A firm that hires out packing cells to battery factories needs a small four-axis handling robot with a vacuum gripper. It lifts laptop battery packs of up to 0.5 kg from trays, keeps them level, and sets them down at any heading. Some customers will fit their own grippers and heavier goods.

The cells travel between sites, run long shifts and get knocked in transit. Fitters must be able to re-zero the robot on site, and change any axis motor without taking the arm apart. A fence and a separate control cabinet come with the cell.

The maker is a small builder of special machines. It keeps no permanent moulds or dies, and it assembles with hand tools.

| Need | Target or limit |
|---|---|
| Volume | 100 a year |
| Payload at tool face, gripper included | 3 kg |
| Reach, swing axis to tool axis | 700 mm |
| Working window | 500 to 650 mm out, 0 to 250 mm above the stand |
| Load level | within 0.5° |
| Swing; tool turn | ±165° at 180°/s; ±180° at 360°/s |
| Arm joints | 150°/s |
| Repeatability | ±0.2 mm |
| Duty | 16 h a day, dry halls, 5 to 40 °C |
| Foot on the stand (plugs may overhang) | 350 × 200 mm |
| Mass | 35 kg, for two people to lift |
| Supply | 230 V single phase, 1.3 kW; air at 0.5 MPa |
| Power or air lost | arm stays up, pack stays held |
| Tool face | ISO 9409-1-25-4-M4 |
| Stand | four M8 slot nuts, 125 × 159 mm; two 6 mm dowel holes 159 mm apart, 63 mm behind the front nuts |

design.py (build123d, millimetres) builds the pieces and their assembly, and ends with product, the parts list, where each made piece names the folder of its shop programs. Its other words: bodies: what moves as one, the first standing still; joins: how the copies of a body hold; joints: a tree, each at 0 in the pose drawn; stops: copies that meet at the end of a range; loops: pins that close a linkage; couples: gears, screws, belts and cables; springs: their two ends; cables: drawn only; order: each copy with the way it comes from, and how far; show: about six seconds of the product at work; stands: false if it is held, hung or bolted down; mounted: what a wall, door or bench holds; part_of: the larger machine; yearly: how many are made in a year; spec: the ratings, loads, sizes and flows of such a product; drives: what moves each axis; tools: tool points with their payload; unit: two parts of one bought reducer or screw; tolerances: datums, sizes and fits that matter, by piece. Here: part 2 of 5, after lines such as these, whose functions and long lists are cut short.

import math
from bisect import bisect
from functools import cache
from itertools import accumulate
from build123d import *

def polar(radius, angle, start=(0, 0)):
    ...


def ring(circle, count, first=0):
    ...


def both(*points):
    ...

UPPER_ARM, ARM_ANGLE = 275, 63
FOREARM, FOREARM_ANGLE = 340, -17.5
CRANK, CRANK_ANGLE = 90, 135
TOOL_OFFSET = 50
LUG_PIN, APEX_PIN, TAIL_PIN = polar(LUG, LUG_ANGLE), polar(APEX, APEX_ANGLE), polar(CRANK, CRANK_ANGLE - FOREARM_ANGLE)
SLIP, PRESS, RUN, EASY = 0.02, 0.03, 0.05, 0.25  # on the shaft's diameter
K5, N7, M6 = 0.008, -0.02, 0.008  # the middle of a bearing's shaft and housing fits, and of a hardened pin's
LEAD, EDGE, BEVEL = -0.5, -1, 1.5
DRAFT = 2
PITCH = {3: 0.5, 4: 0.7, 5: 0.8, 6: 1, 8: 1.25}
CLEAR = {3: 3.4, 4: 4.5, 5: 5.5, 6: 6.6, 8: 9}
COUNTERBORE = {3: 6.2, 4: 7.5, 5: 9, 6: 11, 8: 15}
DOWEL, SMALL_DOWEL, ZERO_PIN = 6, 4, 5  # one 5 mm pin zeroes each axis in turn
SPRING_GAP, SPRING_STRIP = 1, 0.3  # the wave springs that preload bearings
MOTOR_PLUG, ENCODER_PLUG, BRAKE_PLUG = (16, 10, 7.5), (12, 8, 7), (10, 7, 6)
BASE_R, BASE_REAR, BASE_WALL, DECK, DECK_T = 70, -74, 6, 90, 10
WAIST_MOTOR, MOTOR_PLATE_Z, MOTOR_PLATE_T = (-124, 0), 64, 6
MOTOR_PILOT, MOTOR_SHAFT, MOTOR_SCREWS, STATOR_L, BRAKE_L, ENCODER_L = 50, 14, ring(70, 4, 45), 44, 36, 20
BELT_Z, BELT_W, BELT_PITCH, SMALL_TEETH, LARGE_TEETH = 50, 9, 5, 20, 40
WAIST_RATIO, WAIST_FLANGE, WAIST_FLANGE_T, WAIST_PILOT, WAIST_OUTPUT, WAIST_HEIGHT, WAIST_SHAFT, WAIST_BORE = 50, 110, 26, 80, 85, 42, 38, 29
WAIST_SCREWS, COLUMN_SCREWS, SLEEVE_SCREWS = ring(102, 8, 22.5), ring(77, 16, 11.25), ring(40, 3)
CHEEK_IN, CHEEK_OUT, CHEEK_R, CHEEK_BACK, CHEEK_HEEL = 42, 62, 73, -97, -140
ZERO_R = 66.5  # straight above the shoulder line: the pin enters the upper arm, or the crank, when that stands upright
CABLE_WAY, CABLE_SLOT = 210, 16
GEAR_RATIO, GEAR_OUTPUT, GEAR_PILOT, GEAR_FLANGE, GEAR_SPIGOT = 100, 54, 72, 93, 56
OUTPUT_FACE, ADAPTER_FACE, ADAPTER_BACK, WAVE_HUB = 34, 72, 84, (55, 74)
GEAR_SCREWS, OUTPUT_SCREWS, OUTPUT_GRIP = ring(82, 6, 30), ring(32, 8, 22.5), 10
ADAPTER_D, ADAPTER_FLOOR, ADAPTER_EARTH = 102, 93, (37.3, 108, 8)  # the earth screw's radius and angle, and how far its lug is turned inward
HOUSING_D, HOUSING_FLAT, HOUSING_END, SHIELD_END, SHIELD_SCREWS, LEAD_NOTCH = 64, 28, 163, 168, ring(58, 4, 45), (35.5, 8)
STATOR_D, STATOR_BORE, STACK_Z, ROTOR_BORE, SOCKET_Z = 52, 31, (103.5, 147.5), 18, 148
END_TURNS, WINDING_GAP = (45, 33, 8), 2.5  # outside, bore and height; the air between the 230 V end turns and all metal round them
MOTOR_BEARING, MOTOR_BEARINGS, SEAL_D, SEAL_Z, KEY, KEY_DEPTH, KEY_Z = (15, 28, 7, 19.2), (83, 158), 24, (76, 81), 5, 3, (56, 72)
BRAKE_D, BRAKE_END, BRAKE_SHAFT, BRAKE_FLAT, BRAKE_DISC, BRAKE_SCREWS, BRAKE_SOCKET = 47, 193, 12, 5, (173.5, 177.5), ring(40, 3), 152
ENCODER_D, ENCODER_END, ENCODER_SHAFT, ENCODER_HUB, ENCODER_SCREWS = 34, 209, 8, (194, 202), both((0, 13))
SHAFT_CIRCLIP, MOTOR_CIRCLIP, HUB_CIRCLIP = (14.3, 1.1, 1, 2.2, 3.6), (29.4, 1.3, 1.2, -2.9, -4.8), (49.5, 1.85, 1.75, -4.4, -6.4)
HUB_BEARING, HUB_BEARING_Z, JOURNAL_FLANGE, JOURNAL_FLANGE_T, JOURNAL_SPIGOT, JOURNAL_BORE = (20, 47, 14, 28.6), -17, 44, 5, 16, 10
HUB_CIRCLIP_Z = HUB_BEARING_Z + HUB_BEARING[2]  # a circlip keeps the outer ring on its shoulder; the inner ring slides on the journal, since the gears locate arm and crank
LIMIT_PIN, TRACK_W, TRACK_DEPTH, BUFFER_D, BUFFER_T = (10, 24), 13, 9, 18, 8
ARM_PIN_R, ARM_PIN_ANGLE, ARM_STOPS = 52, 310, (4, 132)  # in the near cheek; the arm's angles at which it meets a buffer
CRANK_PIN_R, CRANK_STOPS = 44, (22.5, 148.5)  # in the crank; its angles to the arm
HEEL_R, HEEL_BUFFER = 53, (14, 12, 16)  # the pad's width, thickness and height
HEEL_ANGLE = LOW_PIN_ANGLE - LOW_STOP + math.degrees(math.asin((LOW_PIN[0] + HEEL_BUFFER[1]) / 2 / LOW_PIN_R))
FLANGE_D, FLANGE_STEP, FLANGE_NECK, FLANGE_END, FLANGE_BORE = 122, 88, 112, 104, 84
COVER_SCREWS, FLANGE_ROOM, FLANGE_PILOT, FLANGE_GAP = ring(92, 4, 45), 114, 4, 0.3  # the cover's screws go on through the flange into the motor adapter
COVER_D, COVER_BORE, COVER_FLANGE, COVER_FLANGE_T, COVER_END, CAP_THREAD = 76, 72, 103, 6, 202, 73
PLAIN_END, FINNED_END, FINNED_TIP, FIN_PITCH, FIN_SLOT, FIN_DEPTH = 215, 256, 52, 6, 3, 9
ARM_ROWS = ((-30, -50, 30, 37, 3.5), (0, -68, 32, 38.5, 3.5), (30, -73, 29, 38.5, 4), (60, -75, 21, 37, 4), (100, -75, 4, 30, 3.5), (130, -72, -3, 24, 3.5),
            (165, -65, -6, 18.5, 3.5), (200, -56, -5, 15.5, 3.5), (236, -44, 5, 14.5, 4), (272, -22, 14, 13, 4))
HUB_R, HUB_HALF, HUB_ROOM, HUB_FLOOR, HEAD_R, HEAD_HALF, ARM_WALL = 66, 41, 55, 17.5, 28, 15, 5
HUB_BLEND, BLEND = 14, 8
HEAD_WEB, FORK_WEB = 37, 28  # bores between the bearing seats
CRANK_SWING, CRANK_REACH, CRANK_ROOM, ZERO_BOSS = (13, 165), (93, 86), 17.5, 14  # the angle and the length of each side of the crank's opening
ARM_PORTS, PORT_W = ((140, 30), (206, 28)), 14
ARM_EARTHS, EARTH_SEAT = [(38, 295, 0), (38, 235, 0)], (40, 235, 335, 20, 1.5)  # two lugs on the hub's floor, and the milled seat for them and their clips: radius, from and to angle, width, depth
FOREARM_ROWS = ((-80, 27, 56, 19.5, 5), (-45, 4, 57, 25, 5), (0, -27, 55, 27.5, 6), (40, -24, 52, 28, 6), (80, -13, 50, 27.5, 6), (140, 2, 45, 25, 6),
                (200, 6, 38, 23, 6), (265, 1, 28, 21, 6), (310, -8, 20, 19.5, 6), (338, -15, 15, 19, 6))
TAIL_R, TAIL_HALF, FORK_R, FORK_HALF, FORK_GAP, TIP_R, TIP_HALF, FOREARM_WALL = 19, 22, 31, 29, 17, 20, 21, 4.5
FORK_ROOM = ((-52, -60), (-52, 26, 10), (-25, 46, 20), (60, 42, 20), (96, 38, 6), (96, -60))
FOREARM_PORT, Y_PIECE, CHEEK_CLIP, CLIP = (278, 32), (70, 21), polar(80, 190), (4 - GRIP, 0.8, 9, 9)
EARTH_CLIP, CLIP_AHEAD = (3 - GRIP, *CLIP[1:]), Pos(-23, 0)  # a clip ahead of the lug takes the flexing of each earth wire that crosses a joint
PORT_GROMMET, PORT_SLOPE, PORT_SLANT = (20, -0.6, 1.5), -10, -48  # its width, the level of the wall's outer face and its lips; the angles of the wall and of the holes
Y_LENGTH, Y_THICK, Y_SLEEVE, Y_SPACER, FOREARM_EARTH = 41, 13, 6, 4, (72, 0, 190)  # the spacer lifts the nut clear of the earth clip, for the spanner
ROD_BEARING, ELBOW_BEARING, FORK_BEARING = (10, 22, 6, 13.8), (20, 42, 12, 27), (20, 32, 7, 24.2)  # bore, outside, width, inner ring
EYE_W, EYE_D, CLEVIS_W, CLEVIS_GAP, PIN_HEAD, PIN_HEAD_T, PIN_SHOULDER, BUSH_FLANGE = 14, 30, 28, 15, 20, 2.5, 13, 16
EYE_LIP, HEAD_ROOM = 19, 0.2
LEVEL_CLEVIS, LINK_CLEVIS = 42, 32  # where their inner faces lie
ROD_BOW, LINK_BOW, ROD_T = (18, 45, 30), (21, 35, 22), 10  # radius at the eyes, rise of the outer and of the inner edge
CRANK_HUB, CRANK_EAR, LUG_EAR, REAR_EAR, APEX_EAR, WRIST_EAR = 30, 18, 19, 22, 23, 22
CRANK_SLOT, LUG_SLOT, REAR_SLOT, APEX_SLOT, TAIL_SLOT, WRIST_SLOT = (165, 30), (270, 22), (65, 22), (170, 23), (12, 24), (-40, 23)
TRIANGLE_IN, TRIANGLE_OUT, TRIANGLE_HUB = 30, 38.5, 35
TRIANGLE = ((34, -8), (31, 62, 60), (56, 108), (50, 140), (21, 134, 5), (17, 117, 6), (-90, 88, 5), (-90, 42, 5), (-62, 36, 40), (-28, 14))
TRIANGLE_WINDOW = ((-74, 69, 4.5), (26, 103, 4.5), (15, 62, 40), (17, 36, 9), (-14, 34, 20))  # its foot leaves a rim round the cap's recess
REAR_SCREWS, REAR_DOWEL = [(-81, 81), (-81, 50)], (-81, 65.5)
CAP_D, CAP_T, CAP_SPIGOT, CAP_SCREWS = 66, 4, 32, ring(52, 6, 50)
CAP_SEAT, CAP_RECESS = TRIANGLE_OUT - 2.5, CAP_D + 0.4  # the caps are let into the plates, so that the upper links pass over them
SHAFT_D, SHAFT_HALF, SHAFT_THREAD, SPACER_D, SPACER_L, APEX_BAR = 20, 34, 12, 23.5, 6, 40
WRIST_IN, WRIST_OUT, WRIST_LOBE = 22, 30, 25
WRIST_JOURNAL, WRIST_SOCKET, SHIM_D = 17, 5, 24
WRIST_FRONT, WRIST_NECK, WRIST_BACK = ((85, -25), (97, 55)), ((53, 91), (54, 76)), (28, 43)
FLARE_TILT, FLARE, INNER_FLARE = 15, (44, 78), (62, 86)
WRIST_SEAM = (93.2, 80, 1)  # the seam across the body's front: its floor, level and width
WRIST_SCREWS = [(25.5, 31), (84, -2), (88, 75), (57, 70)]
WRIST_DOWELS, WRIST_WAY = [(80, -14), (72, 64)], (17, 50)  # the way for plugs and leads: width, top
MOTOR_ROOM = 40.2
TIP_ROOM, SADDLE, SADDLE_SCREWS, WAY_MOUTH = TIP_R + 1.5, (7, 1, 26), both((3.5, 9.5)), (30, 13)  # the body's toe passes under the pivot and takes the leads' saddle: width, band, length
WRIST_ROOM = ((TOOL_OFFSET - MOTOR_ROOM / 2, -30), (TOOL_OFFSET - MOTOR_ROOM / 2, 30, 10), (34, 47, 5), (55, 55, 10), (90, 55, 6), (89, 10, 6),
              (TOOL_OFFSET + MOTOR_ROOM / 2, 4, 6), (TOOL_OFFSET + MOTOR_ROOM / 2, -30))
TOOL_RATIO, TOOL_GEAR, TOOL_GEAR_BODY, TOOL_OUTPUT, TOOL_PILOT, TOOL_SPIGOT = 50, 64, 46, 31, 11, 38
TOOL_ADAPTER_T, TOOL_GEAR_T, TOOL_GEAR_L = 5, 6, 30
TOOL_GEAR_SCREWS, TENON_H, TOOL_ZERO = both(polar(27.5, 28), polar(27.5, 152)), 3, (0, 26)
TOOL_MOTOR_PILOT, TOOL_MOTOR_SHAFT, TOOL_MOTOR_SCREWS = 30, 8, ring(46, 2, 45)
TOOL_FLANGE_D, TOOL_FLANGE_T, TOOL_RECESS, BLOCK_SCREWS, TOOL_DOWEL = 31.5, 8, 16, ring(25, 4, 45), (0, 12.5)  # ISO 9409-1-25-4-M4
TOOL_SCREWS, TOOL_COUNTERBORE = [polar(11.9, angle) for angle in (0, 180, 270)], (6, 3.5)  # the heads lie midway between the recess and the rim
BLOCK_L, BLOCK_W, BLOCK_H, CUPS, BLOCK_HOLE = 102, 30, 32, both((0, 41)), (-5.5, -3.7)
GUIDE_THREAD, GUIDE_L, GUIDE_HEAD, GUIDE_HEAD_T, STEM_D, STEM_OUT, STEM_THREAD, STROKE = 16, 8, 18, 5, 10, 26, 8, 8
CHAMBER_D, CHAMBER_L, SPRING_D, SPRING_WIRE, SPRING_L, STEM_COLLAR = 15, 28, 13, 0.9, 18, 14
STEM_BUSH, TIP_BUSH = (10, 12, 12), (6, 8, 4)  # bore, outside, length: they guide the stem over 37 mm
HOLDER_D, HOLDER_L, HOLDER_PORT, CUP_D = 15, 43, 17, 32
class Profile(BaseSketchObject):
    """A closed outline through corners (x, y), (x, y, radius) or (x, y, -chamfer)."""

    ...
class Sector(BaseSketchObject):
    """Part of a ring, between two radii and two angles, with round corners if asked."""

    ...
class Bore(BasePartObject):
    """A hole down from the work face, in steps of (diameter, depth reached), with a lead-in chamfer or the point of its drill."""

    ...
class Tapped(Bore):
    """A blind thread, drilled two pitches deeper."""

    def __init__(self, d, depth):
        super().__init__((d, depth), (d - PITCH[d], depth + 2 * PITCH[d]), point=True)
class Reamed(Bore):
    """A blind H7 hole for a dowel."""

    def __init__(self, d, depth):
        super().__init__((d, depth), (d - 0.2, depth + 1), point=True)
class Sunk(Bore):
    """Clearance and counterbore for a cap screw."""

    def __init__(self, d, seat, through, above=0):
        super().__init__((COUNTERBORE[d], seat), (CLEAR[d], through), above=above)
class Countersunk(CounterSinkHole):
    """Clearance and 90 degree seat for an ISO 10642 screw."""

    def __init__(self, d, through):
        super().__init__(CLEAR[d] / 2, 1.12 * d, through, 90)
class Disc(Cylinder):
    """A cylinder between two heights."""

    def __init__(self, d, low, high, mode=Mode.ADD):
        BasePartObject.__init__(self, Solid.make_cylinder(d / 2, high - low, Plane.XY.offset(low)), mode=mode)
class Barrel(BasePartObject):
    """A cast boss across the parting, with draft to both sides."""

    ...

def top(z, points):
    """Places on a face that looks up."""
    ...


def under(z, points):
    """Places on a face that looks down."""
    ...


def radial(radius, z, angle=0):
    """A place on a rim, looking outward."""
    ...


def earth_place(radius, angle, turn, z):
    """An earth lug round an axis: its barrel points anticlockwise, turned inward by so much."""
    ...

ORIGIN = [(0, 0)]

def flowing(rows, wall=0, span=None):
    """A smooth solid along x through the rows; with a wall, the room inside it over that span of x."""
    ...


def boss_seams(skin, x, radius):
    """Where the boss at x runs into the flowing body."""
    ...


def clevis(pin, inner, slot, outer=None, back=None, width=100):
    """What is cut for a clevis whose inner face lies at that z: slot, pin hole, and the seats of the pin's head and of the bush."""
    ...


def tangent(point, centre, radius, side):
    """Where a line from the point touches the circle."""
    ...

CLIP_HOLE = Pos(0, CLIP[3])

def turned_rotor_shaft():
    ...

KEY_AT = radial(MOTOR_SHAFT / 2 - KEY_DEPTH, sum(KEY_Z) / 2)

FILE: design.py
def make_rotor_shaft():
    with BuildPart() as shaft:
        add(turned_rotor_shaft())
        add(KEY_AT * make_shaft_key(), mode=Mode.SUBTRACT)
        with Locations((BRAKE_FLAT, 0, SHIELD_END)):  # the flat drives the brake's disc
            Box(BRAKE_SHAFT, BRAKE_SHAFT, BRAKE_END - SHIELD_END, align=(Align.MIN, Align.CENTER, Align.MIN), mode=Mode.SUBTRACT)
    return shaft.part


def make_hub_journal():
    """It lies under the heads of the upper arm's screws, piloted in the hub, and reaches into the crank."""
    seat, spigot, r = OUTPUT_FACE - OUTPUT_GRIP, (JOURNAL_SPIGOT - SLIP) / 2, (HUB_BEARING[0] - SLIP) / 2
    with BuildPart() as journal:
        with BuildSketch(Plane.XZ):
            Profile((JOURNAL_BORE / 2, HUB_BEARING_Z), (r, HUB_BEARING_Z, EDGE), (r, seat - JOURNAL_FLANGE_T, 0.8), (JOURNAL_FLANGE / 2, seat - JOURNAL_FLANGE_T, LEAD),
                    (JOURNAL_FLANGE / 2, seat, LEAD), (spigot, seat), (spigot, OUTPUT_FACE - 2, LEAD), (JOURNAL_BORE / 2, OUTPUT_FACE - 2))
        revolve(axis=Axis.Z)
        with Locations(top(seat, OUTPUT_SCREWS)):
            Bore((CLEAR[6], JOURNAL_FLANGE_T))
    return journal.part


@cache
def turned_flange():
    foot, room, pilot = CHEEK_OUT + FLANGE_GAP, FLANGE_ROOM / 2, ADAPTER_D / 2
    with BuildPart() as flange:
        with BuildSketch(Plane.XZ):
            Profile((room, foot, LEAD), (FLANGE_D / 2, foot, LEAD), (FLANGE_D / 2, FLANGE_STEP, -BEVEL), (FLANGE_NECK / 2, FLANGE_STEP), (FLANGE_NECK / 2, FLANGE_END, -BEVEL),
                    (FLANGE_BORE / 2, FLANGE_END, LEAD), (FLANGE_BORE / 2, ADAPTER_BACK), (pilot, ADAPTER_BACK), (pilot, ADAPTER_BACK - FLANGE_PILOT, LEAD), (room, ADAPTER_BACK - FLANGE_PILOT))
        revolve(axis=Axis.Z)
    return flange.part


def make_drive_flange():
    """Piloted on the motor adapter and clamped to it by the cover. With the cover's four screws out both slide off, and the gear screws lie open:
    the zero pin holds the axis while motor and shaft seal are changed or the gear is greased."""
    with BuildPart() as flange:
        add(turned_flange())
        with Locations(top(FLANGE_END, COVER_SCREWS)):
            Bore((CLEAR[4], FLANGE_END - ADAPTER_BACK))
        with BuildSketch(Plane.XY.offset(CHEEK_OUT)):  # way for the leads
            with Locations((-38, 0)):
                RectangleRounded(30, CABLE_SLOT, 4.5)
        extrude(amount=FLANGE_END - 4 - CHEEK_OUT, mode=Mode.SUBTRACT)
    return flange.part


def make_drive_cover():
    spigot, face, r = (FLANGE_BORE - RUN) / 2, FLANGE_END + COVER_FLANGE_T, COVER_D / 2
    with BuildPart() as cover:
        with BuildSketch(Plane.XZ):
            Profile((COVER_BORE / 2, FLANGE_END - 3, -4), (spigot, FLANGE_END - 3, LEAD), (spigot, FLANGE_END), (COVER_FLANGE / 2, FLANGE_END), (COVER_FLANGE / 2, face, -0.8), (r, face, 1),
                    (r, COVER_END), (CAP_THREAD / 2, COVER_END), (CAP_THREAD / 2, COVER_END - 9), (COVER_BORE / 2, COVER_END - 9))
        revolve(axis=Axis.Z)
        with Locations(top(face, COVER_SCREWS)):
            Bore((CLEAR[4], COVER_FLANGE_T))
    return cover.part


def cap_mouth(depth):
    """The corners of a cap's room and of its M73 x 1 spigot, with the thread's relief."""
    r, start = CAP_THREAD / 2, COVER_END - 7
    return [(r - 3.5, COVER_END + depth), (r - 3.5, start), (r, start, -0.7), (r, COVER_END - 2), (r - 0.8, COVER_END - 2), (r - 0.8, COVER_END), (COVER_D / 2, COVER_END)]


def make_plain_cap():
    with BuildPart() as cap:
        with BuildSketch(Plane.XZ):
            Profile((0, PLAIN_END - 3), *cap_mouth(PLAIN_END - 3 - COVER_END), (COVER_D / 2, PLAIN_END, 8), (0, PLAIN_END))
        revolve(axis=Axis.Z)
    return cap.part


def make_finned_cap():
    with BuildPart() as cap:
        with BuildSketch(Plane.XZ):
            Profile((0, FINNED_END - 14), (24, FINNED_END - 14), (24, COVER_END + 22), *cap_mouth(22), (COVER_D / 2, COVER_END + 26, 75), (FINNED_TIP / 2, FINNED_END, 4), (0, FINNED_END))
        revolve(axis=Axis.Z)
        with BuildSketch(Plane.XY.offset(FINNED_END)):
            with GridLocations(0, FIN_PITCH, 1, 8):
                Rectangle(COVER_D, FIN_SLOT)
        extrude(amount=-FIN_DEPTH, mode=Mode.SUBTRACT)
    return cap.part


# ---- Arms


@cache
def upper_arm_skin():
    with BuildPart() as skin:
        Barrel(HUB_R, HUB_HALF)
        add(flowing(ARM_ROWS))
        fillet(boss_seams(skin.part, 0, HUB_R), HUB_BLEND)
        with Locations((UPPER_ARM, 0)):
            Barrel(HEAD_R, HEAD_HALF)
        fillet(boss_seams(skin.part, UPPER_ARM, HEAD_R), BLEND)
        with BuildSketch(Plane.XY.offset(HUB_FLOOR)):  # boss for the zero pin, behind the near cheek
            with Locations((ZERO_R, 0)):
                Circle(ZERO_BOSS / 2)
        extrude(amount=HUB_HALF - 1.5 - HUB_FLOOR, taper=DRAFT)
    return skin.part


def port(x, length, y, reach, width=PORT_W):
    """A cored opening for cables, from y outward."""
    with BuildPart() as way:
        with BuildSketch(Plane.XZ.offset(-y)):
            with Locations((x, 0)):
                RectangleRounded(length, width, 5)
        extrude(amount=-reach)
    return way.part


@cache
def upper_arm_room():
    """The hollow of the blade and its cable ports; the crank's room in the hub, open to the back and the far side."""
    (first, last), (front, rear) = CRANK_SWING, CRANK_REACH
    with BuildPart() as room:
        add(flowing(ARM_ROWS, ARM_WALL, (42, 232)))
        for x, length in ARM_PORTS:
            add(port(x, length, -25, 45))
        Disc(2 * HUB_R - 6, HUB_FLOOR, HUB_HALF, mode=Mode.SUBTRACT)
        with Locations((ZERO_R, 0)):
            Disc(ZERO_BOSS, HUB_FLOOR, HUB_HALF, mode=Mode.SUBTRACT)
        with BuildSketch(Plane.XY.offset(HUB_FLOOR)):
            Circle(HUB_ROOM)
            Profile((0, 0), polar(CRANK_ROOM, first - 90), polar(front, first, polar(CRANK_ROOM, first - 90)), polar(90, 60), polar(90, 90), polar(90, 125),
                    polar(rear, last, polar(CRANK_ROOM, last + 90)), polar(CRANK_ROOM, last + 90))
        well = extrude(amount=-HUB_FLOOR - HUB_HALF - 15, mode=Mode.PRIVATE)
        add(well.fillet(2.5, well.edges().group_by(Axis.Z)[-1]))
    return room.part


def track(radius, first, last, floor):
    """The arc in which a limit pin runs from one angle to the other, as its radius, the angles of its two buffers and its lower level."""
    beyond = 2 * math.degrees(math.asin((LIMIT_PIN[0] + BUFFER_D) / 4 / radius))
    return radius, (first - beyond, last + beyond), floor


TRACKS = [track(ARM_PIN_R, *[ARM_PIN_ANGLE - angle for angle in reversed(ARM_STOPS)], HUB_HALF - TRACK_DEPTH), track(CRANK_PIN_R, *CRANK_STOPS, HUB_FLOOR)]


def bearing_seats(at, half, bearing, web, sunk=0):
    """A seat from each side of a hub, with the bore that joins them."""
    with BuildPart() as cut:
        with Locations(top(half, [at]) + under(-half, [at])):
            Bore((bearing[1] + N7, bearing[2] + sunk), (web, half), lead=LEAD, mode=Mode.ADD)
    return cut.part


ARM_EARTHS_AT = [earth_place(*place, HUB_FLOOR + EARTH_SEAT[4]) * Rot(180, 0, 0) for place in ARM_EARTHS]


def make_upper_arm():
    with BuildPart() as arm:
        add(upper_arm_skin())
        add(upper_arm_room(), mode=Mode.SUBTRACT)
        with Locations(top(HUB_HALF, ORIGIN)):
            Bore((GEAR_PILOT + 4, HUB_HALF - OUTPUT_FACE - 2), (GEAR_OUTPUT, HUB_HALF - OUTPUT_FACE), lead=LEAD)
        with Locations(under(HUB_FLOOR, ORIGIN)):
            Bore((JOURNAL_FLANGE + 2, OUTPUT_FACE - OUTPUT_GRIP - HUB_FLOOR), (JOURNAL_SPIGOT, OUTPUT_FACE - HUB_FLOOR))
        with Locations(top(OUTPUT_FACE, OUTPUT_SCREWS)):
            Bore((CLEAR[6], OUTPUT_GRIP))
        for radius, ends, floor in TRACKS:
            with BuildSketch(Plane.XY.offset(floor)):
                SlotArc(Edge.make_circle(radius, start_angle=ends[0], end_angle=ends[1]), TRACK_W)
                with Locations([polar(radius, end) for end in ends]):
                    Circle(BUFFER_D / 2)
            extrude(amount=TRACK_DEPTH, mode=Mode.SUBTRACT)
        with Locations(top(HUB_HALF, [(ZERO_R, 0)])):
            Reamed(ZERO_PIN, 12)
        radius, start, end, width, depth = EARTH_SEAT
        with BuildSketch(Plane.XY.offset(HUB_FLOOR)):
            SlotArc(Edge.make_circle(radius, start_angle=start, end_angle=end), width)
        extrude(amount=depth, mode=Mode.SUBTRACT)
        with Locations(ARM_EARTHS_AT), Locations(Pos(), CLIP_AHEAD * CLIP_HOLE):
            Tapped(4, 8.5)
        add(bearing_seats((UPPER_ARM, 0), HEAD_HALF, ELBOW_BEARING, HEAD_WEB), mode=Mode.SUBTRACT)
    return arm.part


@cache
def forearm_skin():
    with BuildPart() as skin:
        add(flowing(FOREARM_ROWS))
        for at, radius, half in ((TAIL_PIN, TAIL_R, TAIL_HALF), ((0, 0), FORK_R, FORK_HALF), ((FOREARM, 0), TIP_R, TIP_HALF)):
            with Locations(at):
                Barrel(radius, half)
            fillet(boss_seams(skin.part, at[0], radius), BLEND)
    return skin.part


@cache
def forearm_room():
    """The fork for the upper arm's head, the hollow beam, and the port under it."""
    with BuildPart() as room:
        with BuildSketch():
            Profile(*FORK_ROOM)
        extrude(amount=FORK_GAP, both=True)
        fillet(room.edges().filter_by(Axis.Z, reverse=True).filter_by(lambda e: e.center().Y > -30 and e.center().X > -50), 2.5)
        add(flowing(FOREARM_ROWS, FOREARM_WALL, (90, 312)))
        add(port(*FOREARM_PORT, 10, -38, PORT_GROMMET[0]))
    return room.part


def make_forearm():
    with BuildPart() as arm:
        add(forearm_skin())
        add(forearm_room(), mode=Mode.SUBTRACT)
        add(bearing_seats((0, 0), FORK_HALF, FORK_BEARING, FORK_WEB, 1), mode=Mode.SUBTRACT)
        with Locations(under(-FORK_HALF, ORIGIN)):  # the far bearing floats in an H7 seat against a wave spring, and takes up the stack's tolerances
            Bore((FORK_BEARING[1], FORK_BEARING[2] + 1 + SPRING_GAP), lead=LEAD)
        add(bearing_seats((FOREARM, 0), TIP_HALF, FORK_BEARING, FORK_WEB), mode=Mode.SUBTRACT)
        add(clevis(TAIL_PIN, -CLEVIS_W / 2, TAIL_SLOT, TAIL_HALF, -TAIL_HALF), mode=Mode.SUBTRACT)
        with Locations(under(-FORK_GAP - 5, [Y_PIECE, FOREARM_EARTH[:2]])):
            Sunk(4, 0, 5, above=10)
    return arm.part


def make_crank():
    half, foot = CLEVIS_W / 2, -OUTPUT_FACE - 2
    lean = 90 - math.degrees(math.asin((CRANK_HUB - CRANK_EAR) / CRANK))
    with BuildPart() as crank:
        with BuildSketch():
            Circle(CRANK_HUB)
            with Locations((CRANK, 0)):
                Circle(CRANK_EAR)
            Profile(polar(CRANK_HUB, lean), polar(CRANK_HUB, -lean), polar(CRANK_EAR, -lean, (CRANK, 0)), polar(CRANK_EAR, lean, (CRANK, 0)))
        extrude(amount=half, both=True)
        Disc(2 * CRANK_HUB, foot, -half)
        with BuildSketch(Plane.XY.offset(foot)), Locations(Rot(0, 0, HEEL_ANGLE)):  # the heel carries the lower stop's pad
            Profile((0, HEEL_BUFFER[1] / 2), (HEEL_R, HEEL_BUFFER[1] / 2), (HEEL_R - 2.5, 17, 4), (0, 24))
        extrude(amount=-half - foot)
        fillet(crank.edges().filter_by(Axis.Z).filter_by(lambda e: abs(math.hypot(e.center().X, e.center().Y) - CRANK_HUB) < 0.01 and e.center().X < -20 and e.center().Z < -half), 9.2)
        with Locations(under(foot, ORIGIN)):
            Bore((GEAR_OUTPUT, 2), lead=LEAD)
        with Locations(top(half, ORIGIN)):
            Bore((HUB_BEARING[1] + 0.5, half - HUB_CIRCLIP_Z), (HUB_BEARING[1] + N7, half - HUB_BEARING_Z), (JOURNAL_FLANGE, half + OUTPUT_FACE - OUTPUT_GRIP), lead=LEAD)
        Disc(HUB_CIRCLIP[0], HUB_CIRCLIP_Z, HUB_CIRCLIP_Z + HUB_CIRCLIP[1], mode=Mode.SUBTRACT)
        with Locations(top(half, [(CRANK_PIN_R, 0)])):
            Reamed(LIMIT_PIN[0] + N7, half)
        with Locations((ZERO_R, 0)):
            Hole(ZERO_PIN / 2)
        with Locations(under(-OUTPUT_FACE, OUTPUT_SCREWS)):
            Bore((CLEAR[6], OUTPUT_GRIP))
        add(clevis((CRANK, 0), -half, CRANK_SLOT), mode=Mode.SUBTRACT)
    return crank.part


def bowed_rod(length, bow, thickness):
    """Two eyes, joined by two arcs that touch them."""
    r, outer, inner = bow
    half, far = length / 2, lambda p: (length - p.X, p.Y)
    big, small = (half**2 + outer**2 - r**2) / (2 * (outer - r)), (half**2 + inner**2 - r**2) / (2 * (inner + r))
    back, belly, end = (Vector(v).normalized() * r for v in ((-half, big - outer), (half, inner - small), (-1, 0)))
    with BuildPart() as rod:
        with BuildSketch():
            with BuildLine():
                ThreePointArc(back, (half, outer), far(back))
                ThreePointArc(far(back), far(end), far(belly))
                ThreePointArc(far(belly), (half, inner), belly)
                ThreePointArc(belly, end, back)
            make_face()
        extrude(amount=thickness / 2, both=True)
        chamfer(rod.edges().filter_by(GeomType.CIRCLE), -EDGE)
        for eye in ((0, 0), (length, 0)):
            with Locations(eye):
                Disc(EYE_D, -EYE_W / 2, EYE_W / 2)
            with Locations(under(-EYE_W / 2, [eye])):
                Bore((ROD_BEARING[1] + N7, 2 * ROD_BEARING[2]), (EYE_LIP, EYE_W), lead=LEAD)
    return rod.part


def make_drive_rod():
    return bowed_rod(UPPER_ARM, ROD_BOW, EYE_W)


def make_levelling_rod():
    return bowed_rod(UPPER_ARM, ROD_BOW, ROD_T)


def make_upper_link():
    return bowed_rod(FOREARM, LINK_BOW, ROD_T)


def make_link_pin():
    """Its shoulder clamps both inner rings against the bush; the head stays clear of its seat."""
    head, shoulder, journal = CLEVIS_W - PIN_HEAD_T, (PIN_SHOULDER - SLIP) / 2, (ROD_BEARING[0] - SLIP) / 2
    seat = (CLEVIS_W - EYE_W) / 2 + 2 * ROD_BEARING[2]
    with BuildPart() as pin:
        with BuildSketch(Plane.XZ):
            Profile((0, 3.5), (journal, 3.5, LEAD), (journal, seat), (shoulder, seat, -0.3), (shoulder, head), (PIN_HEAD / 2, head), (PIN_HEAD / 2, CLEVIS_W, LEAD), (0, CLEVIS_W))
        revolve(axis=Axis.Z)
        with Locations(top(CLEVIS_W, ORIGIN)):
            Countersunk(5, CLEVIS_W)
    return pin.part


def make_pin_bush():
    r, seat = (PIN_SHOULDER + PRESS) / 2, (CLEVIS_W - EYE_W) / 2
    with BuildPart() as bush:
        with BuildSketch(Plane.XZ):
            Profile((0, -4), (4.5, -4, LEAD), (4.5, -1.5), (BUSH_FLANGE / 2, -1.5, -0.3), (BUSH_FLANGE / 2, 0), (r, 0), (r, seat, -0.3), (0, seat))
        revolve(axis=Axis.Z)
        with Locations(top(seat, ORIGIN)):
            Bore((ROD_BEARING[0], 4), (5, seat + 4), lead=-0.3)
    return bush.part


# ---- Elbow


@cache
def elbow_plate():
    t = TRIANGLE_OUT - TRIANGLE_IN
    with BuildPart() as plate:
        with BuildSketch(Plane.XY.offset(TRIANGLE_IN)) as plan:
            Profile(*TRIANGLE)
            Circle(TRIANGLE_HUB)
            with Locations(APEX_PIN):
                Circle(APEX_EAR)
            fillet([v for v in plan.vertices() if v.Y < 110 and v.X > 40 or v.Y > 135 and v.X < 40 or -40 < v.X < -25 and 12 < v.Y < 20], 8)
            Profile(*TRIANGLE_WINDOW, mode=Mode.SUBTRACT)
        extrude(amount=t)
        with BuildSketch(Plane.XY.offset(TRIANGLE_OUT)):  # the clevis stands on the apex
            add(plan.sketch_local)
            Profile((19, 108), (19, 150), (90, 150), (90, 100), (APEX_PIN[0], APEX_PIN[1] - APEX_EAR), mode=Mode.INTERSECT)
        extrude(amount=LINK_CLEVIS + CLEVIS_W - TRIANGLE_OUT)
        add(clevis(APEX_PIN, LINK_CLEVIS, APEX_SLOT), mode=Mode.SUBTRACT)
        with Locations(top(LINK_CLEVIS, [APEX_PIN])):
            Bore((PIN_SHOULDER, LINK_CLEVIS - TRIANGLE_IN))
        with Locations(top(TRIANGLE_OUT, ORIGIN)):
            Bore((CAP_RECESS, TRIANGLE_OUT - CAP_SEAT))
        with Locations(top(CAP_SEAT, ORIGIN)):
            Bore((CAP_SPIGOT, t), lead=LEAD)
        with Locations(top(CAP_SEAT, CAP_SCREWS)):
            Bore((3, t))
    return plate.part


def make_near_elbow_plate():
    with BuildPart() as plate:
        add(elbow_plate())
        with Locations(under(TRIANGLE_IN, REAR_SCREWS)):
            Countersunk(5, 10)
        with Locations(REAR_DOWEL):
            Hole(DOWEL / 2)
    return plate.part


def make_far_elbow_plate():
    with BuildPart() as plate:
        add(elbow_plate())
        mirror(about=Plane.XY, mode=Mode.REPLACE)
    return plate.part


def make_rear_clevis():
    brow, chin, ear = (-73, 95), (-73, 41), LEVEL_CLEVIS + (CLEVIS_W - CLEVIS_GAP) / 2
    crown = tangent(brow, LUG_PIN, REAR_EAR, 1)
    with BuildPart() as block:
        with BuildSketch(Plane.XY.offset(TRIANGLE_OUT)):
            with Locations(LUG_PIN):
                Circle(REAR_EAR)
            Profile(tangent(chin, LUG_PIN, REAR_EAR, -1), (*chin, 4), (*brow, 4), crown)
        extrude(amount=LEVEL_CLEVIS + CLEVIS_W - TRIANGLE_OUT)
        with BuildSketch(Plane.XY.offset(ear)):  # the outer ear hangs from the brow alone
            Profile((LUG_PIN[0] + REAR_EAR, 30), (-60, 30), (-60, 75), (LUG_PIN[0] + REAR_EAR, 75, 6.5))
        extrude(amount=CLEVIS_W, mode=Mode.SUBTRACT)
        add(clevis(LUG_PIN, LEVEL_CLEVIS, REAR_SLOT, back=TRIANGLE_OUT, width=130), mode=Mode.SUBTRACT)
        with Locations(under(TRIANGLE_OUT, REAR_SCREWS[:1])):
            Tapped(5, 10)
        for at, d in ((REAR_SCREWS[1], 5), (REAR_DOWEL, DOWEL)):
            with Locations(top(ear, [at])):
                Bore((d, ear - TRIANGLE_OUT))
    return block.part


def make_apex_bar():
    """Ties the two elbow plates together; its ends serve as the bushes of the apex pins."""
    r, end = (PIN_SHOULDER - SLIP) / 2, LINK_CLEVIS + (CLEVIS_W - EYE_W) / 2
    with BuildPart() as bar:
        with BuildSketch(Plane.XZ):
            Profile((0, -end), (r, -end, -0.3), (r, -TRIANGLE_IN), (APEX_BAR / 2, -TRIANGLE_IN, EDGE), (APEX_BAR / 2, TRIANGLE_IN, EDGE), (r, TRIANGLE_IN), (r, end, -0.3), (0, end))
        revolve(axis=Axis.Z)
        with Locations(top(end, ORIGIN) + under(-end, ORIGIN)):
            Bore((ROD_BEARING[0], 4), (5, 17), (5 - PITCH[5], 17 + 2 * PITCH[5]), lead=-0.3, point=True)
    return bar.part


def make_elbow_cap():
    nose, face, r = HEAD_HALF + SPACER_L + FORK_BEARING[2], CAP_SEAT + CAP_T, (CAP_SPIGOT - SLIP) / 2
    with BuildPart() as cap:
        with BuildSketch(Plane.XZ):
            Profile((0, SHAFT_HALF + 0.5), (SHAFT_D / 2, SHAFT_HALF + 0.5), (SHAFT_D / 2, nose, -0.3), (SPACER_D / 2, nose), (SPACER_D / 2, TRIANGLE_IN + 0.5), (r, TRIANGLE_IN + 0.5, LEAD),
                    (r, CAP_SEAT), (CAP_D / 2, CAP_SEAT), (CAP_D / 2, face, EDGE), (0, face))
        revolve(axis=Axis.Z)
        with Locations(top(face, ORIGIN)):
            Countersunk(5, 10)
        with Locations(top(face, CAP_SCREWS)):
            Countersunk(3, CAP_T)
    return cap.part


def make_elbow_shaft():
    with BuildPart() as shaft:
        Disc(SHAFT_D - SLIP, -SHAFT_HALF, SHAFT_HALF)
        chamfer(shaft.edges().filter_by(GeomType.CIRCLE), -EDGE)
        with Locations(top(SHAFT_HALF, ORIGIN) + under(-SHAFT_HALF, ORIGIN)):
            Tapped(5, SHAFT_THREAD)
    return shaft.part


def make_elbow_spacer():
    with BuildPart() as spacer:
        with BuildSketch(Plane.XZ):
            Profile((SHAFT_D / 2 + 0.05, 0, -0.3), (SPACER_D / 2, 0), (SPACER_D / 2, SPACER_L), (SHAFT_D / 2 + 0.05, SPACER_L, -0.3))
        revolve(axis=Axis.Z)
    return spacer.part


def make_head_spacer():
    """Its rim centres it between the head's two bearings until the shaft goes in."""
    bore, r, rim = SHAFT_D / 2 + 0.05, SPACER_D / 2, HEAD_WEB / 2 - 0.2
    with BuildPart() as spacer:
        with BuildSketch(Plane.XZ):
            half = [(rim, 1.5), (r, 1.5), (r, SPACER_L / 2), (bore, SPACER_L / 2, LEAD)]
            Profile(*half, *[(x, -z, *edge) for x, z, *edge in reversed(half)])
        revolve(axis=Axis.Z)
    return spacer.part


# ---- Wrist


def make_wrist_shaft():
    """A screw clamps it and the far inner ring to the far side plate; the near inner ring slides, under a wave spring."""
    r, seat, journal, end = (SHAFT_D - SLIP) / 2, TIP_HALF - FORK_BEARING[2], (WRIST_JOURNAL - SLIP) / 2, WRIST_IN + WRIST_SOCKET - 0.5
    half = [(r, TIP_HALF - 0.5, LEAD), (journal, TIP_HALF - 0.5), (journal, end, LEAD), (0, end)]
    with BuildPart() as shaft:
        with BuildSketch(Plane.XZ):
            Profile((r, -seat), (SPACER_D / 2, -seat), (SPACER_D / 2, seat - 0.5), (r, seat - 0.5), *half, *[(x, -z, *edge) for x, z, *edge in reversed(half)])
        revolve(axis=Axis.Z)
        with Locations(under(-end, ORIGIN)):
            Tapped(5, 11)
    return shaft.part

def wrist_outline():
    brow, nape, lobe = polar(WRIST_EAR, 25, APEX_PIN), polar(WRIST_EAR, 228, APEX_PIN), polar(WRIST_LOBE, 110)
    with BuildSketch() as plan:
        with BuildLine():
            Line((0, -WRIST_LOBE), WRIST_FRONT[0])
            ThreePointArc(*WRIST_FRONT, brow)
            ThreePointArc(brow, polar(WRIST_EAR, 120, APEX_PIN), nape)
            ThreePointArc(nape, *WRIST_NECK)
            ThreePointArc(WRIST_NECK[1], WRIST_BACK, lobe)
            ThreePointArc(lobe, (-WRIST_LOBE, 0), (0, -WRIST_LOBE))
        make_face()
        fillet(plan.vertices().filter_by(lambda v: v.Y > 0), 20)
    return plan.sketch


@cache
def flared_plate():
    """A side plate flares out to its clevis, and its outer face is bevelled all round."""
    outer = LINK_CLEVIS + CLEVIS_W
    with BuildPart() as plate:
        extrude(wrist_outline(), outer, dir=(0, 0, 1))
        with BuildSketch(Plane.YZ.rotated((0, 0, FLARE_TILT))):
            with BuildLine():
                for (start, end), low, high in ((FLARE, WRIST_OUT, outer), (INNER_FLARE, WRIST_IN, LINK_CLEVIS)):
                    middle = ((start + end) / 2, (low + high) / 2)
                    Line((-70, low), (start, low))
                    TangentArc((start, low), middle, tangent=(1, 0))
                    TangentArc((end, high), middle, tangent=(-1, 0))
                    Line((end, high), (150, high))
                Line((-70, WRIST_IN), (-70, WRIST_OUT))
                Line((150, LINK_CLEVIS), (150, outer))
            make_face()
        extrude(amount=150, both=True, mode=Mode.INTERSECT)
        edges = [edge for face in plate.faces() if face.normal_at().Z > 0.01 for edge in face.edges()]
        chamfer([edge for edge in edges if edges.count(edge) == 1], BEVEL)
    return plate.part


@cache
def wrist_side():
    with BuildPart() as side:
        add(flared_plate())
        add(clevis(APEX_PIN, LINK_CLEVIS, WRIST_SLOT, width=80), mode=Mode.SUBTRACT)
        with Locations(under(WRIST_IN, ORIGIN)):
            Bore((WRIST_JOURNAL, WRIST_SOCKET), lead=LEAD)
        with Locations(top(WRIST_IN + 4, WRIST_SCREWS)):
            Sunk(3, 0, 4, above=15)
        with Locations(under(WRIST_IN, WRIST_DOWELS)):
            Reamed(SMALL_DOWEL, 4.5)
    return side.part


def make_near_wrist_side():
    return wrist_side()


def make_far_wrist_side():
    with BuildPart() as side:
        add(wrist_side())
        mirror(about=Plane.XY, mode=Mode.REPLACE)
        Hole(CLEAR[5] / 2)  # for the pivot's screw
    return side.part


def make_wrist_body():
    with BuildPart() as body:
        with BuildSketch():
            add(wrist_outline())
            Profile((0, -30), (110, -30), (110, 90), (50, 74), (TIP_ROOM, 74), (TIP_ROOM, -TIP_ROOM, TIP_ROOM), (0, -TIP_ROOM), mode=Mode.INTERSECT)
            Profile(*WRIST_ROOM, mode=Mode.SUBTRACT)
        extrude(amount=WRIST_IN, both=True)
        with BuildSketch(Plane.YZ):  # notch between the ears
            Profile((62, -6.5, 6.5), (62, 6.5, 6.5), (76, 6.5, 9), (88, 20), (100, 20), (100, -20), (88, -20), (76, -6.5, 9))
        extrude(amount=110, mode=Mode.SUBTRACT)
        with Locations(WRIST_SEAM[:2]):
            Box(5, WRIST_SEAM[2], 2 * WRIST_IN, align=(Align.MIN, Align.CENTER, Align.CENTER), mode=Mode.SUBTRACT)
        with BuildSketch(Plane.YZ):  # the motor's plugs ride up this slot
            with Locations(((WRIST_WAY[1] - TIP_R) / 2, 0)):
                RectangleRounded(WRIST_WAY[1] + TIP_R, WRIST_WAY[0], 6.5)
        extrude(amount=35, mode=Mode.SUBTRACT)
        with BuildSketch(Plane.XZ.offset(WRIST_LOBE)):  # its mouth lies ahead of the saddle
            with Locations((SADDLE[0] + 0.5, 0)):
                RectangleRounded(WAY_MOUTH[0], WRIST_WAY[0], 4.5, align=(Align.MIN, Align.CENTER))
        extrude(amount=-WAY_MOUTH[1], mode=Mode.SUBTRACT)
        with Locations([Pos(x, -WRIST_LOBE, z) * Rot(90, 0, 0) for x, z in SADDLE_SCREWS]):
            Bore((3, 6))
        with Locations(top(WRIST_IN, WRIST_SCREWS) + under(-WRIST_IN, WRIST_SCREWS)):
            Tapped(3, 9)
        with Locations(top(WRIST_IN, WRIST_DOWELS) + under(-WRIST_IN, WRIST_DOWELS)):
            Reamed(SMALL_DOWEL, 4)
        with Locations([Pos(TOOL_OFFSET + x, -WRIST_LOBE, z) * Rot(90, 0, 0) for x, z in TOOL_GEAR_SCREWS]):
            Tapped(3, 10)
    return body.part


@cache
def turned_wrist_adapter():
    t, spigot = TOOL_ADAPTER_T, TOOL_SPIGOT / 2
    with BuildPart() as adapter:
        with BuildSketch(Plane.XZ):  # the shallow step takes an O-ring 38 x 1
            Profile((spigot + 1.5, -t), (TOOL_GEAR / 2, -t, -0.3), (TOOL_GEAR / 2, TENON_H), (TOOL_MOTOR_PILOT / 2, TENON_H, -0.3), (TOOL_MOTOR_PILOT / 2, 2.2 - t),
                    (spigot, 2.2 - t), (spigot, 0.8 - t), (spigot + 1.5, 0.8 - t))
        revolve(axis=Axis.Z)
    return adapter.part


def make_wrist_adapter():
    """The motor stands on a tenon, which locates axis 4 between the wrist body's walls and the side plates."""
    with BuildPart() as adapter:
        with BuildSketch():
            RectangleRounded(MOTOR_ROOM - RUN, 2 * WRIST_IN - RUN, 2)
        extrude(amount=TENON_H)
        chamfer(adapter.edges().group_by(Axis.Z)[-1], -LEAD)
        Disc(TOOL_GEAR + 1, -TOOL_ADAPTER_T, 0)
        add(turned_wrist_adapter(), mode=Mode.INTERSECT)
        for places, d in ((TOOL_GEAR_SCREWS, CLEAR[3]), (TOOL_MOTOR_SCREWS, 4), ([TOOL_ZERO], ZERO_PIN)):
            with Locations(places):
                Hole(d / 2)
    return adapter.part


# ---- Tool


def make_tool_flange():
    """ISO 9409-1-25-4-M4. One dowel keys it to both the gear and the tool."""
    t, r, pilot = TOOL_FLANGE_T, TOOL_FLANGE_D / 2, (TOOL_PILOT - RUN) / 2
    with BuildPart() as flange:
        with BuildSketch(Plane.XZ):
            Profile((0, 3), (pilot, 3, LEAD), (pilot, 0), (r, 0), (r, -t, -0.3), (TOOL_RECESS / 2, -t, -0.3), (TOOL_RECESS / 2, 4 - t), (0, 4 - t))
        revolve(axis=Axis.Z)
        with Locations(under(-t, TOOL_SCREWS)):
            Bore(TOOL_COUNTERBORE, (CLEAR[3], t))
        with Locations(BLOCK_SCREWS):
            Hole(4 / 2)
        with Locations(TOOL_DOWEL):
            Hole(SMALL_DOWEL / 2)
    return flange.part


BLOCK_FRONT = Pos(BLOCK_W / 2, *BLOCK_HOLE) * Rot(0, 90, 0)


def make_tool_block():
    with BuildPart() as block:
        with BuildSketch():
            SlotOverall(BLOCK_L, BLOCK_W, rotation=90)
        extrude(amount=-BLOCK_H)
        chamfer(block.edges().filter_by(Axis.Z, reverse=True), -LEAD)
        Disc(TOOL_RECESS - SLIP, 0, 3)
        chamfer(block.edges().sort_by(Axis.Z)[-1], -LEAD)
        with Locations(under(-BLOCK_H, BLOCK_SCREWS)):
            Sunk(4, BLOCK_H - 10, BLOCK_H)
        with Locations(under(-BLOCK_H, CUPS)):
            Bore((GUIDE_THREAD, GUIDE_L + 1), (CHAMBER_D, CHAMBER_L), (TIP_BUSH[1], BLOCK_H))
        with Locations(TOOL_DOWEL):
            Reamed(SMALL_DOWEL, 4.5)
        with Locations(TOOL_ZERO):  # the zero pin goes up through here into the wrist adapter
            Hole(ZERO_PIN / 2)
        with Locations(BLOCK_FRONT):
            Bore((3, 1.5), point=True)
    return block.part


def make_stem_guide():
    r, bore = GUIDE_THREAD / 2, STEM_BUSH[1] / 2
    with BuildPart() as guide:
        with BuildSketch(Plane.XZ):  # M16 x 1, with its relief
            Profile((bore, -GUIDE_HEAD_T, -0.3), (GUIDE_HEAD / 2, -GUIDE_HEAD_T, LEAD), (GUIDE_HEAD / 2, 0), (r - 0.8, 0), (r - 0.8, 2), (r, 2), (r, GUIDE_L, -0.7), (bore, GUIDE_L))
        revolve(axis=Axis.Z)
        with Locations(top(-GUIDE_HEAD_T / 2, both((0, 10.5)))):  # flats for a 16 spanner
            Box(GUIDE_HEAD, 5, GUIDE_HEAD_T, mode=Mode.SUBTRACT)
    return guide.part


def make_cup_stem():
    """It slides and swivels in two bushes. Its collar rests on the guide; the spigot leads the spring and ends the stroke."""
    r, foot, spigot, tip = (STEM_D - RUN) / 2, -GUIDE_HEAD_T - STEM_OUT, CHAMBER_L - STROKE, (TIP_BUSH[0] - RUN) / 2
    with BuildPart() as stem:
        with BuildSketch(Plane.XZ):
            Profile((0, foot - STEM_THREAD), (3, foot - STEM_THREAD, -0.7), (3, foot - 2), (2.2, foot - 2), (2.2, foot), (r, foot, -0.3), (r, GUIDE_L), (STEM_COLLAR / 2, GUIDE_L),
                    (STEM_COLLAR / 2, CHAMBER_L - SPRING_L), (r + 0.4, CHAMBER_L - SPRING_L), (r + 0.4, spigot, -0.3), (tip, spigot), (tip, BLOCK_H, LEAD), (0, BLOCK_H))
        revolve(axis=Axis.Z)
        with Locations((0, 0, BLOCK_H)):  # screwdriver slot
            Box(STEM_D, 1.5, 3, mode=Mode.SUBTRACT)
    return stem.part


def make_stem_spring():
    with BuildPart() as spring:
        Disc(SPRING_D, 0, SPRING_L)
        Disc(SPRING_D - 2 * SPRING_WIRE, 0, SPRING_L, mode=Mode.SUBTRACT)
    return spring.part


HOLDER_INLET = Pos(-6.5, 0, -HOLDER_PORT) * Rot(0, -90, 0)


def make_cup_holder():
    r = HOLDER_D / 2
    with BuildPart() as holder:
        with BuildSketch(Plane.XZ):
            Profile((0, 0), (r, 0, EDGE), (r, -5), (r - 1, -5), (r - 1, -7), (r, -7), (r, -27), (6.75, -27), (6.75, -HOLDER_L, LEAD), (0, -HOLDER_L))
        revolve(axis=Axis.Z)
        Tapped(6, STEM_THREAD + 1.5)
        with Locations(under(-HOLDER_L, ORIGIN)):
            Bore((5, 7), (4.2, HOLDER_L - HOLDER_PORT + 0.5), point=True)
        with Locations(top(-HOLDER_PORT, [(-8.5, 0), (8.5, 0)])):  # flats for a 13 spanner; one seats the fitting
            Box(4, HOLDER_D, 16, mode=Mode.SUBTRACT)
        with Locations(HOLDER_INLET):
            Bore((5, 4.5), (4.2, 6.1), point=True)
    return holder.part



# Head diameter, head height and key, by thread.
HEADS = {"ISO4762": {3: (5.5, 3, 2.5), 4: (7, 4, 3), 5: (8.5, 5, 4), 6: (10, 6, 5)}, "ISO7380": {3: (5.7, 1.65, 2), 4: (7.6, 2.2, 2.5), 5: (9.5, 2.75, 3), 8: (14, 4.4, 5)},
         "ISO10642": {3: (6.72, 1.86, 2), 4: (8.96, 2.48, 2.5), 5: (11.2, 3.1, 3)}, "ISO4026": {3: (3, 0, 1.5), 4: (4, 0, 2)}}


@cache
def screw(name):
    standard, size = SCREWS[name].split()
    d, length = map(int, size[1:].split("x"))
    head, high, key = HEADS[standard][d]
    crown = {"ISO4762": [(d / 2, 0), (head / 2, 0), (head / 2, high, -d / 12), (0, high)], "ISO7380": [(d / 2, 0), (head / 2, 0), (head / 2, high / 5), (head / 3, high, high / 2), (0, high)],
             "ISO10642": [(d / 2, -high), (head / 2, 0), (0, 0)], "ISO4026": [(d / 2, 0), (0, 0)]}[standard]
    with BuildPart() as part:
        with BuildSketch(Plane.XZ):
            Profile((0, -length), (d / 2, -length, -d / 10), *crown)
        revolve(axis=Axis.Z)
        with BuildSketch(Plane.XY.offset(crown[-1][1])):
            RegularPolygon(key / 2, 6, major_radius=False)
        extrude(amount=-0.4 * d, mode=Mode.SUBTRACT)
    return part.part


@cache
def tube(outside, bore, low, high):
    with BuildPart() as part:
        Disc(outside, low, high)
        Disc(bore, low, high, mode=Mode.SUBTRACT)
    return part.part


def inner_ring(bearing):
    return tube(bearing[3], bearing[0], 0, bearing[2])


def outer_ring(bearing):
    return tube(bearing[1], bearing[3] + 0.2, 0, bearing[2])


@cache
def dowel(d, length):
    with BuildPart() as pin:
        Disc(d, 0, length)
        chamfer(pin.edges().filter_by(GeomType.CIRCLE), d / 10)
    return pin.part


def wave_spring(outside, bore, waves):
    """A split ring of waves; it stands 0.2 into each face that it presses on."""
    swing = (SPRING_GAP - SPRING_STRIP) / 2 + 0.2
    with BuildPart() as spring:
        for angle in [k * 45 / waves for k in range(8 * waves)]:
            with BuildSketch(Plane.XZ.rotated((0, 0, angle))):
                with Locations(((outside + bore) / 4, SPRING_GAP / 2 + swing * math.sin(math.radians(waves * angle)))):
                    Rectangle((outside - bore) / 2, SPRING_STRIP)
        loft()
    return spring.part


def circlip(size):
    groove, _, thickness, width, lug = size
    r, eye = groove / 2, groove / 2 + lug / 2
    gap, span = 12, math.degrees(abs(lug) / eye)
    with BuildPart() as clip:
        with BuildSketch():
            Sector(*sorted((r, r + width)), gap, 360 - gap)
            for side in (1, -1):
                Sector(*sorted((r, r + lug)), *sorted((side * gap, side * (gap + span))))
            with Locations(both(polar(eye, gap + span / 2))):
                Circle(abs(lug) / 5, mode=Mode.SUBTRACT)
        extrude(amount=thickness)
    return clip.part


def outlet(at, out, lead):
    """The face of a socket: z looks out of it, and the plug's lead leaves along x."""
    return Location(Plane(at, x_dir=lead, z_dir=out))


# Each motor's power socket, then its encoder's; a shoulder's brake is a unit with a socket of its own.
WAIST_OUTLETS = [outlet((-10, -31, STATOR_L - 8), (0, -1, 0), (0, 0, -1)), outlet((0, -29, STATOR_L + BRAKE_L + ENCODER_L / 2), (0, -1, 0), (-1, 0, 0))]
SHOULDER_OUTLETS = [outlet(at, (-1, 0, 0), (0, 0, -1)) for at in ((-HOUSING_FLAT, 0, SOCKET_Z), (-24, 0, ENCODER_END - 7))]
SHOULDER_OUTLETS += [Rot(0, 0, BRAKE_SOCKET) * outlet((BRAKE_D / 2 + 1, 0, BRAKE_END - 5), (1, 0, 0), (0, 0, -1))]
WRIST_OUTLETS = [outlet(at, (-1, 0, 0), (0, 0, -1)) for at in ((-21, -2.5, 43), (-17, 4, 61))]


def plug_nose(size):
    """One corner is cut, to key it."""
    x, y = size[0] / 2 - 3, size[1] / 2 - 1.5
    with BuildPart() as nose:
        with BuildSketch():
            Profile((-x, -y), (x, -y), (x, y, -1.5), (-x, y))
        extrude(amount=-3)
    return nose.part


def make_servo_plug(size):
    with BuildPart() as plug:
        Box(*size, align=(Align.CENTER, Align.CENTER, Align.MIN))
        chamfer(plug.edges().group_by(Axis.Z)[-1], 0.8)
        add(plug_nose(size))
    return plug.part


def with_socket(case, at, size):
    with BuildPart() as part:
        add(case)
        with Locations(at):
            Box(size[0] - 2, size[1], 8, align=(Align.CENTER, Align.CENTER, Align.MAX))
        add(at * plug_nose(size), mode=Mode.SUBTRACT)
    return part.part


def o_ring(bore, cord):
    with BuildPart() as seal:
        Torus((bore + cord) / 2, cord / 2)
    return seal.part


def servo_case(frame, flange_t, pilot, circle, d, low, high):
    """A length of a servo's square case, with its corners cut back for the screws."""
    with BuildPart() as case:
        with BuildSketch(Plane.XY.offset(low + flange_t)):
            Rectangle(frame - 2, frame - 2)
            Circle(circle / 2, mode=Mode.INTERSECT)
            with Locations(ring(circle, 4, 45)):
                Circle(COUNTERBORE[d] / 2 + 0.3, mode=Mode.SUBTRACT)
        extrude(amount=high - low - flange_t)
        if flange_t:
            with BuildSketch():
                Rectangle(frame, frame)
                Circle(frame * 2 / 3, mode=Mode.INTERSECT)
                with Locations(ring(circle, 4, 45)):
                    Circle(CLEAR[d] / 2, mode=Mode.SUBTRACT)
            extrude(amount=flange_t)
            Disc(pilot - SLIP, -frame / 20, 0)
    return case.part


def make_waist_stator():
    """200 W servo, 60 frame: pilot 50, bolt circle 70, shaft 14 x 30."""
    with BuildPart() as stator:
        add(servo_case(60, 6, MOTOR_PILOT, 70, 5, 0, STATOR_L))
        Disc(MOTOR_SHAFT + 0.2, -3, STATOR_L, mode=Mode.SUBTRACT)
        Disc(31, 14, STATOR_L - 8, mode=Mode.SUBTRACT)
    return with_socket(stator.part, WAIST_OUTLETS[0], MOTOR_PLUG)


def make_waist_brake():
    with BuildPart() as brake:
        add(servo_case(60, 0, 0, 70, 5, STATOR_L, STATOR_L + BRAKE_L))
        Disc(MOTOR_SHAFT + 0.2, STATOR_L, STATOR_L + BRAKE_L, mode=Mode.SUBTRACT)
        Disc(44, STATOR_L + 10, STATOR_L + 15, mode=Mode.SUBTRACT)
    return brake.part


def make_waist_encoder():
    start = STATOR_L + BRAKE_L
    with BuildPart() as encoder:
        Disc(54, start, start + ENCODER_L)
        chamfer(encoder.edges().sort_by(Axis.Z)[-1], 2)
        Disc(MOTOR_SHAFT + 0.2, start, start + 8, mode=Mode.SUBTRACT)
    return with_socket(encoder.part, WAIST_OUTLETS[1], ENCODER_PLUG)


def make_waist_rotor():
    with BuildPart() as rotor:
        Disc(MOTOR_SHAFT, -30, STATOR_L + BRAKE_L + 7)
        Disc(30, 14.1, STATOR_L - 8.1)
        Disc(43, STATOR_L + 10.5, STATOR_L + 14.5)
        with Locations((MOTOR_SHAFT / 2 - 0.5, 0, -20)):
            Box(KEY, KEY, 20)
    return rotor.part


def make_shoulder_stator():
    """Frameless: the laminations, which are bonded into the adapter, and the narrower end turns."""
    outside, bore, high = END_TURNS
    with BuildPart() as stator:
        add(tube(STATOR_D - RUN, STATOR_BORE, *STACK_Z))
        add(tube(outside, bore, STACK_Z[0] - high, STACK_Z[1] + high))
    return with_socket(stator.part, SHOULDER_OUTLETS[0], MOTOR_PLUG)


def make_shoulder_brake():
    with BuildPart() as brake:
        Disc(BRAKE_D, SHIELD_END, BRAKE_END)
        Disc(SEAL_D - SLIP, SHIELD_END - 1.5, SHIELD_END)
        Disc(BRAKE_SHAFT + 1, HOUSING_END, BRAKE_END, mode=Mode.SUBTRACT)
        Disc(34, BRAKE_DISC[0] - 0.1, BRAKE_DISC[1] + 0.1, mode=Mode.SUBTRACT)
        with Locations(top(BRAKE_END, BRAKE_SCREWS)):
            Bore((CLEAR[3], BRAKE_END - SHIELD_END))
        with Locations(top(BRAKE_END, ENCODER_SCREWS)):
            Bore((3, 7))
    return with_socket(brake.part, SHOULDER_OUTLETS[2], BRAKE_PLUG)


def make_brake_disc():
    with BuildPart() as disc:
        with BuildSketch(Plane.XY.offset(BRAKE_DISC[0])):
            Circle(BRAKE_SHAFT / 2)
            split(bisect_by=Plane.YZ.offset(BRAKE_FLAT + SLIP), keep=Keep.BOTTOM)
        bore = extrude(amount=BRAKE_DISC[1] - BRAKE_DISC[0], mode=Mode.PRIVATE)
        Disc(33, *BRAKE_DISC)
        add(bore, mode=Mode.SUBTRACT)
    return disc.part


def make_shoulder_encoder():
    with BuildPart() as encoder:
        Disc(ENCODER_D, BRAKE_END, ENCODER_END)
        Disc(2 * ENCODER_SHAFT + 1, BRAKE_END, ENCODER_HUB[1] + 1, mode=Mode.SUBTRACT)
        with Locations(top(ENCODER_END, ENCODER_SCREWS)):
            Bore((CLEAR[3], ENCODER_END - BRAKE_END))
    return with_socket(encoder.part, SHOULDER_OUTLETS[1], ENCODER_PLUG)


HUB_SET_SCREW = radial(ENCODER_SHAFT, sum(ENCODER_HUB) / 2)


def make_encoder_hub():
    with BuildPart() as hub:
        add(tube(2 * ENCODER_SHAFT, ENCODER_SHAFT, *ENCODER_HUB))
        with Locations(HUB_SET_SCREW):
            Bore((3, ENCODER_SHAFT))
    return hub.part


def make_shaft_key():
    """DIN 6885 A."""
    with BuildPart() as key:
        with BuildSketch():
            SlotOverall(KEY_Z[1] - KEY_Z[0], KEY)
        extrude(amount=KEY)
    return key.part


def keyed_bore(d, key, low, high):
    with BuildPart() as cut:
        Disc(d, low, high)
        with Locations((d / 2, 0, (low + high) / 2)):
            Box(key - 0.4, key, high - low)
    return cut.part


def make_circular_spline():
    """Strain-wave unit, size 20: ring gear in one with the outer ring of the crossed-roller bearing."""
    with BuildPart() as spline:
        Disc(GEAR_PILOT - SLIP, OUTPUT_FACE + 3, CHEEK_OUT)
        Disc(GEAR_FLANGE, CHEEK_OUT, ADAPTER_FACE)
        Disc(GEAR_SPIGOT - SLIP, ADAPTER_FACE, ADAPTER_FACE + 3)
        with Locations(under(OUTPUT_FACE, ORIGIN)):
            Bore((GEAR_OUTPUT + 0.1, 18.1), (51.2, 45))
        Disc(60.1, OUTPUT_FACE + 7.95, OUTPUT_FACE + 14.05, mode=Mode.SUBTRACT)
        with Locations(GEAR_SCREWS):
            Hole(CLEAR[5] / 2)
    return spline.part


def make_flexspline():
    with BuildPart() as spline:
        Disc(GEAR_OUTPUT - SLIP, OUTPUT_FACE, OUTPUT_FACE + 18)
        Disc(60, OUTPUT_FACE + 8, OUTPUT_FACE + 14)
        add(tube(51, 49.6, OUTPUT_FACE + 18, ADAPTER_FACE))
        with Locations(under(OUTPUT_FACE, OUTPUT_SCREWS)):
            Bore((6, 13))
    return spline.part


def make_wave_generator():
    with BuildPart() as wave:
        Disc(49.4, CHEEK_OUT + 1, ADAPTER_FACE - 1)
        Disc(28, *WAVE_HUB)
        add(keyed_bore(MOTOR_SHAFT, KEY, *WAVE_HUB), mode=Mode.SUBTRACT)
        with Locations(radial(14, WAVE_HUB[0] + 4, 180)):
            Bore((4, 8))
    return wave.part


def make_waist_circular_spline():
    """Hollow-shaft strain-wave unit, size 25, with its crossed-roller bearing and lip seals."""
    with BuildPart() as spline:
        Disc(WAIST_FLANGE, 0, WAIST_FLANGE_T)
        Disc(WAIST_PILOT - SLIP, -6, 0)
        with Locations(top(WAIST_FLANGE_T, ORIGIN)):
            Bore((WAIST_OUTPUT + 0.1, 12.1), (63.7, WAIST_FLANGE_T), (WAIST_SHAFT + 0.1, 40))
        Disc(92.1, 16.95, 23.05, mode=Mode.SUBTRACT)
        with Locations(WAIST_SCREWS):
            Hole(CLEAR[4] / 2)
    return spline.part


def make_waist_flexspline():
    with BuildPart() as spline:
        Disc(WAIST_OUTPUT - SLIP, 14, WAIST_HEIGHT)
        Disc(92, 17, 23)
        Disc(63.5, 1, 14)
        with Locations(under(1, ORIGIN)):
            Bore((62, 30), (WAIST_SHAFT + 0.1, 45))
        with Locations(top(WAIST_HEIGHT, COLUMN_SCREWS)):
            Bore((4, 11))
    return spline.part


def make_waist_wave_generator():
    with BuildPart() as wave:
        Disc(WAIST_SHAFT, BELT_Z - 4 - DECK, WAIST_HEIGHT - 2)
        Disc(61.8, 2, 11)
        Hole(WAIST_BORE / 2)
    return wave.part


def pitch_radius(teeth):
    return teeth * BELT_PITCH / (2 * math.pi)


def make_pulley(teeth, hub):
    """HTD 5M pulley for a 9 mm belt, finish-bored, with set screws in its hub."""
    tip = pitch_radius(teeth) - 0.57
    with BuildPart() as pulley:
        with BuildSketch(Plane.XY.offset(-1)):
            Circle(tip)
            with PolarLocations(tip - 0.6, teeth):
                Circle(1.55, mode=Mode.SUBTRACT)
        extrude(amount=BELT_W + 2)
        for z in (-2, BELT_W + 1):
            Disc(2 * tip + 5, z, z + 1)
        Disc(hub, -10, -2)
        if teeth == SMALL_TEETH:
            add(keyed_bore(MOTOR_SHAFT, KEY, -10, BELT_W + 2), mode=Mode.SUBTRACT)
        else:
            Hole(WAIST_SHAFT / 2)
        with Locations([radial(hub / 2, -6, a) for a in (90, 180)]):
            Bore((4, 9))
    return pulley.part


def make_belt():
    small, large, span = pitch_radius(SMALL_TEETH) - 0.57, pitch_radius(LARGE_TEETH) - 0.57, -WAIST_MOTOR[0]
    leave = 90 + math.degrees(math.asin((large - small) / span))
    with BuildPart() as belt:
        with BuildSketch():
            for t, mode in ((1.7, Mode.ADD), (0, Mode.SUBTRACT)):
                Circle(large + t, mode=mode)
                with Locations(WAIST_MOTOR):
                    Circle(small + t, mode=mode)
                Profile(*both(polar(large + t, leave)), *both(polar(small + t, leave, WAIST_MOTOR))[::-1], mode=mode)
        extrude(amount=BELT_W)
    return belt.part


def make_wrist_stator():
    """100 W servo, 40 frame: pilot 30, two M4 on a circle of 46, shaft 8 x 25."""
    with BuildPart() as stator:
        add(servo_case(40, 4, TOOL_MOTOR_PILOT, 46, 4, 0, 52))
        Disc(TOOL_MOTOR_SHAFT + 0.2, -3, 52, mode=Mode.SUBTRACT)
        Disc(19, 10, 46, mode=Mode.SUBTRACT)
    return with_socket(stator.part, WRIST_OUTLETS[0], MOTOR_PLUG)
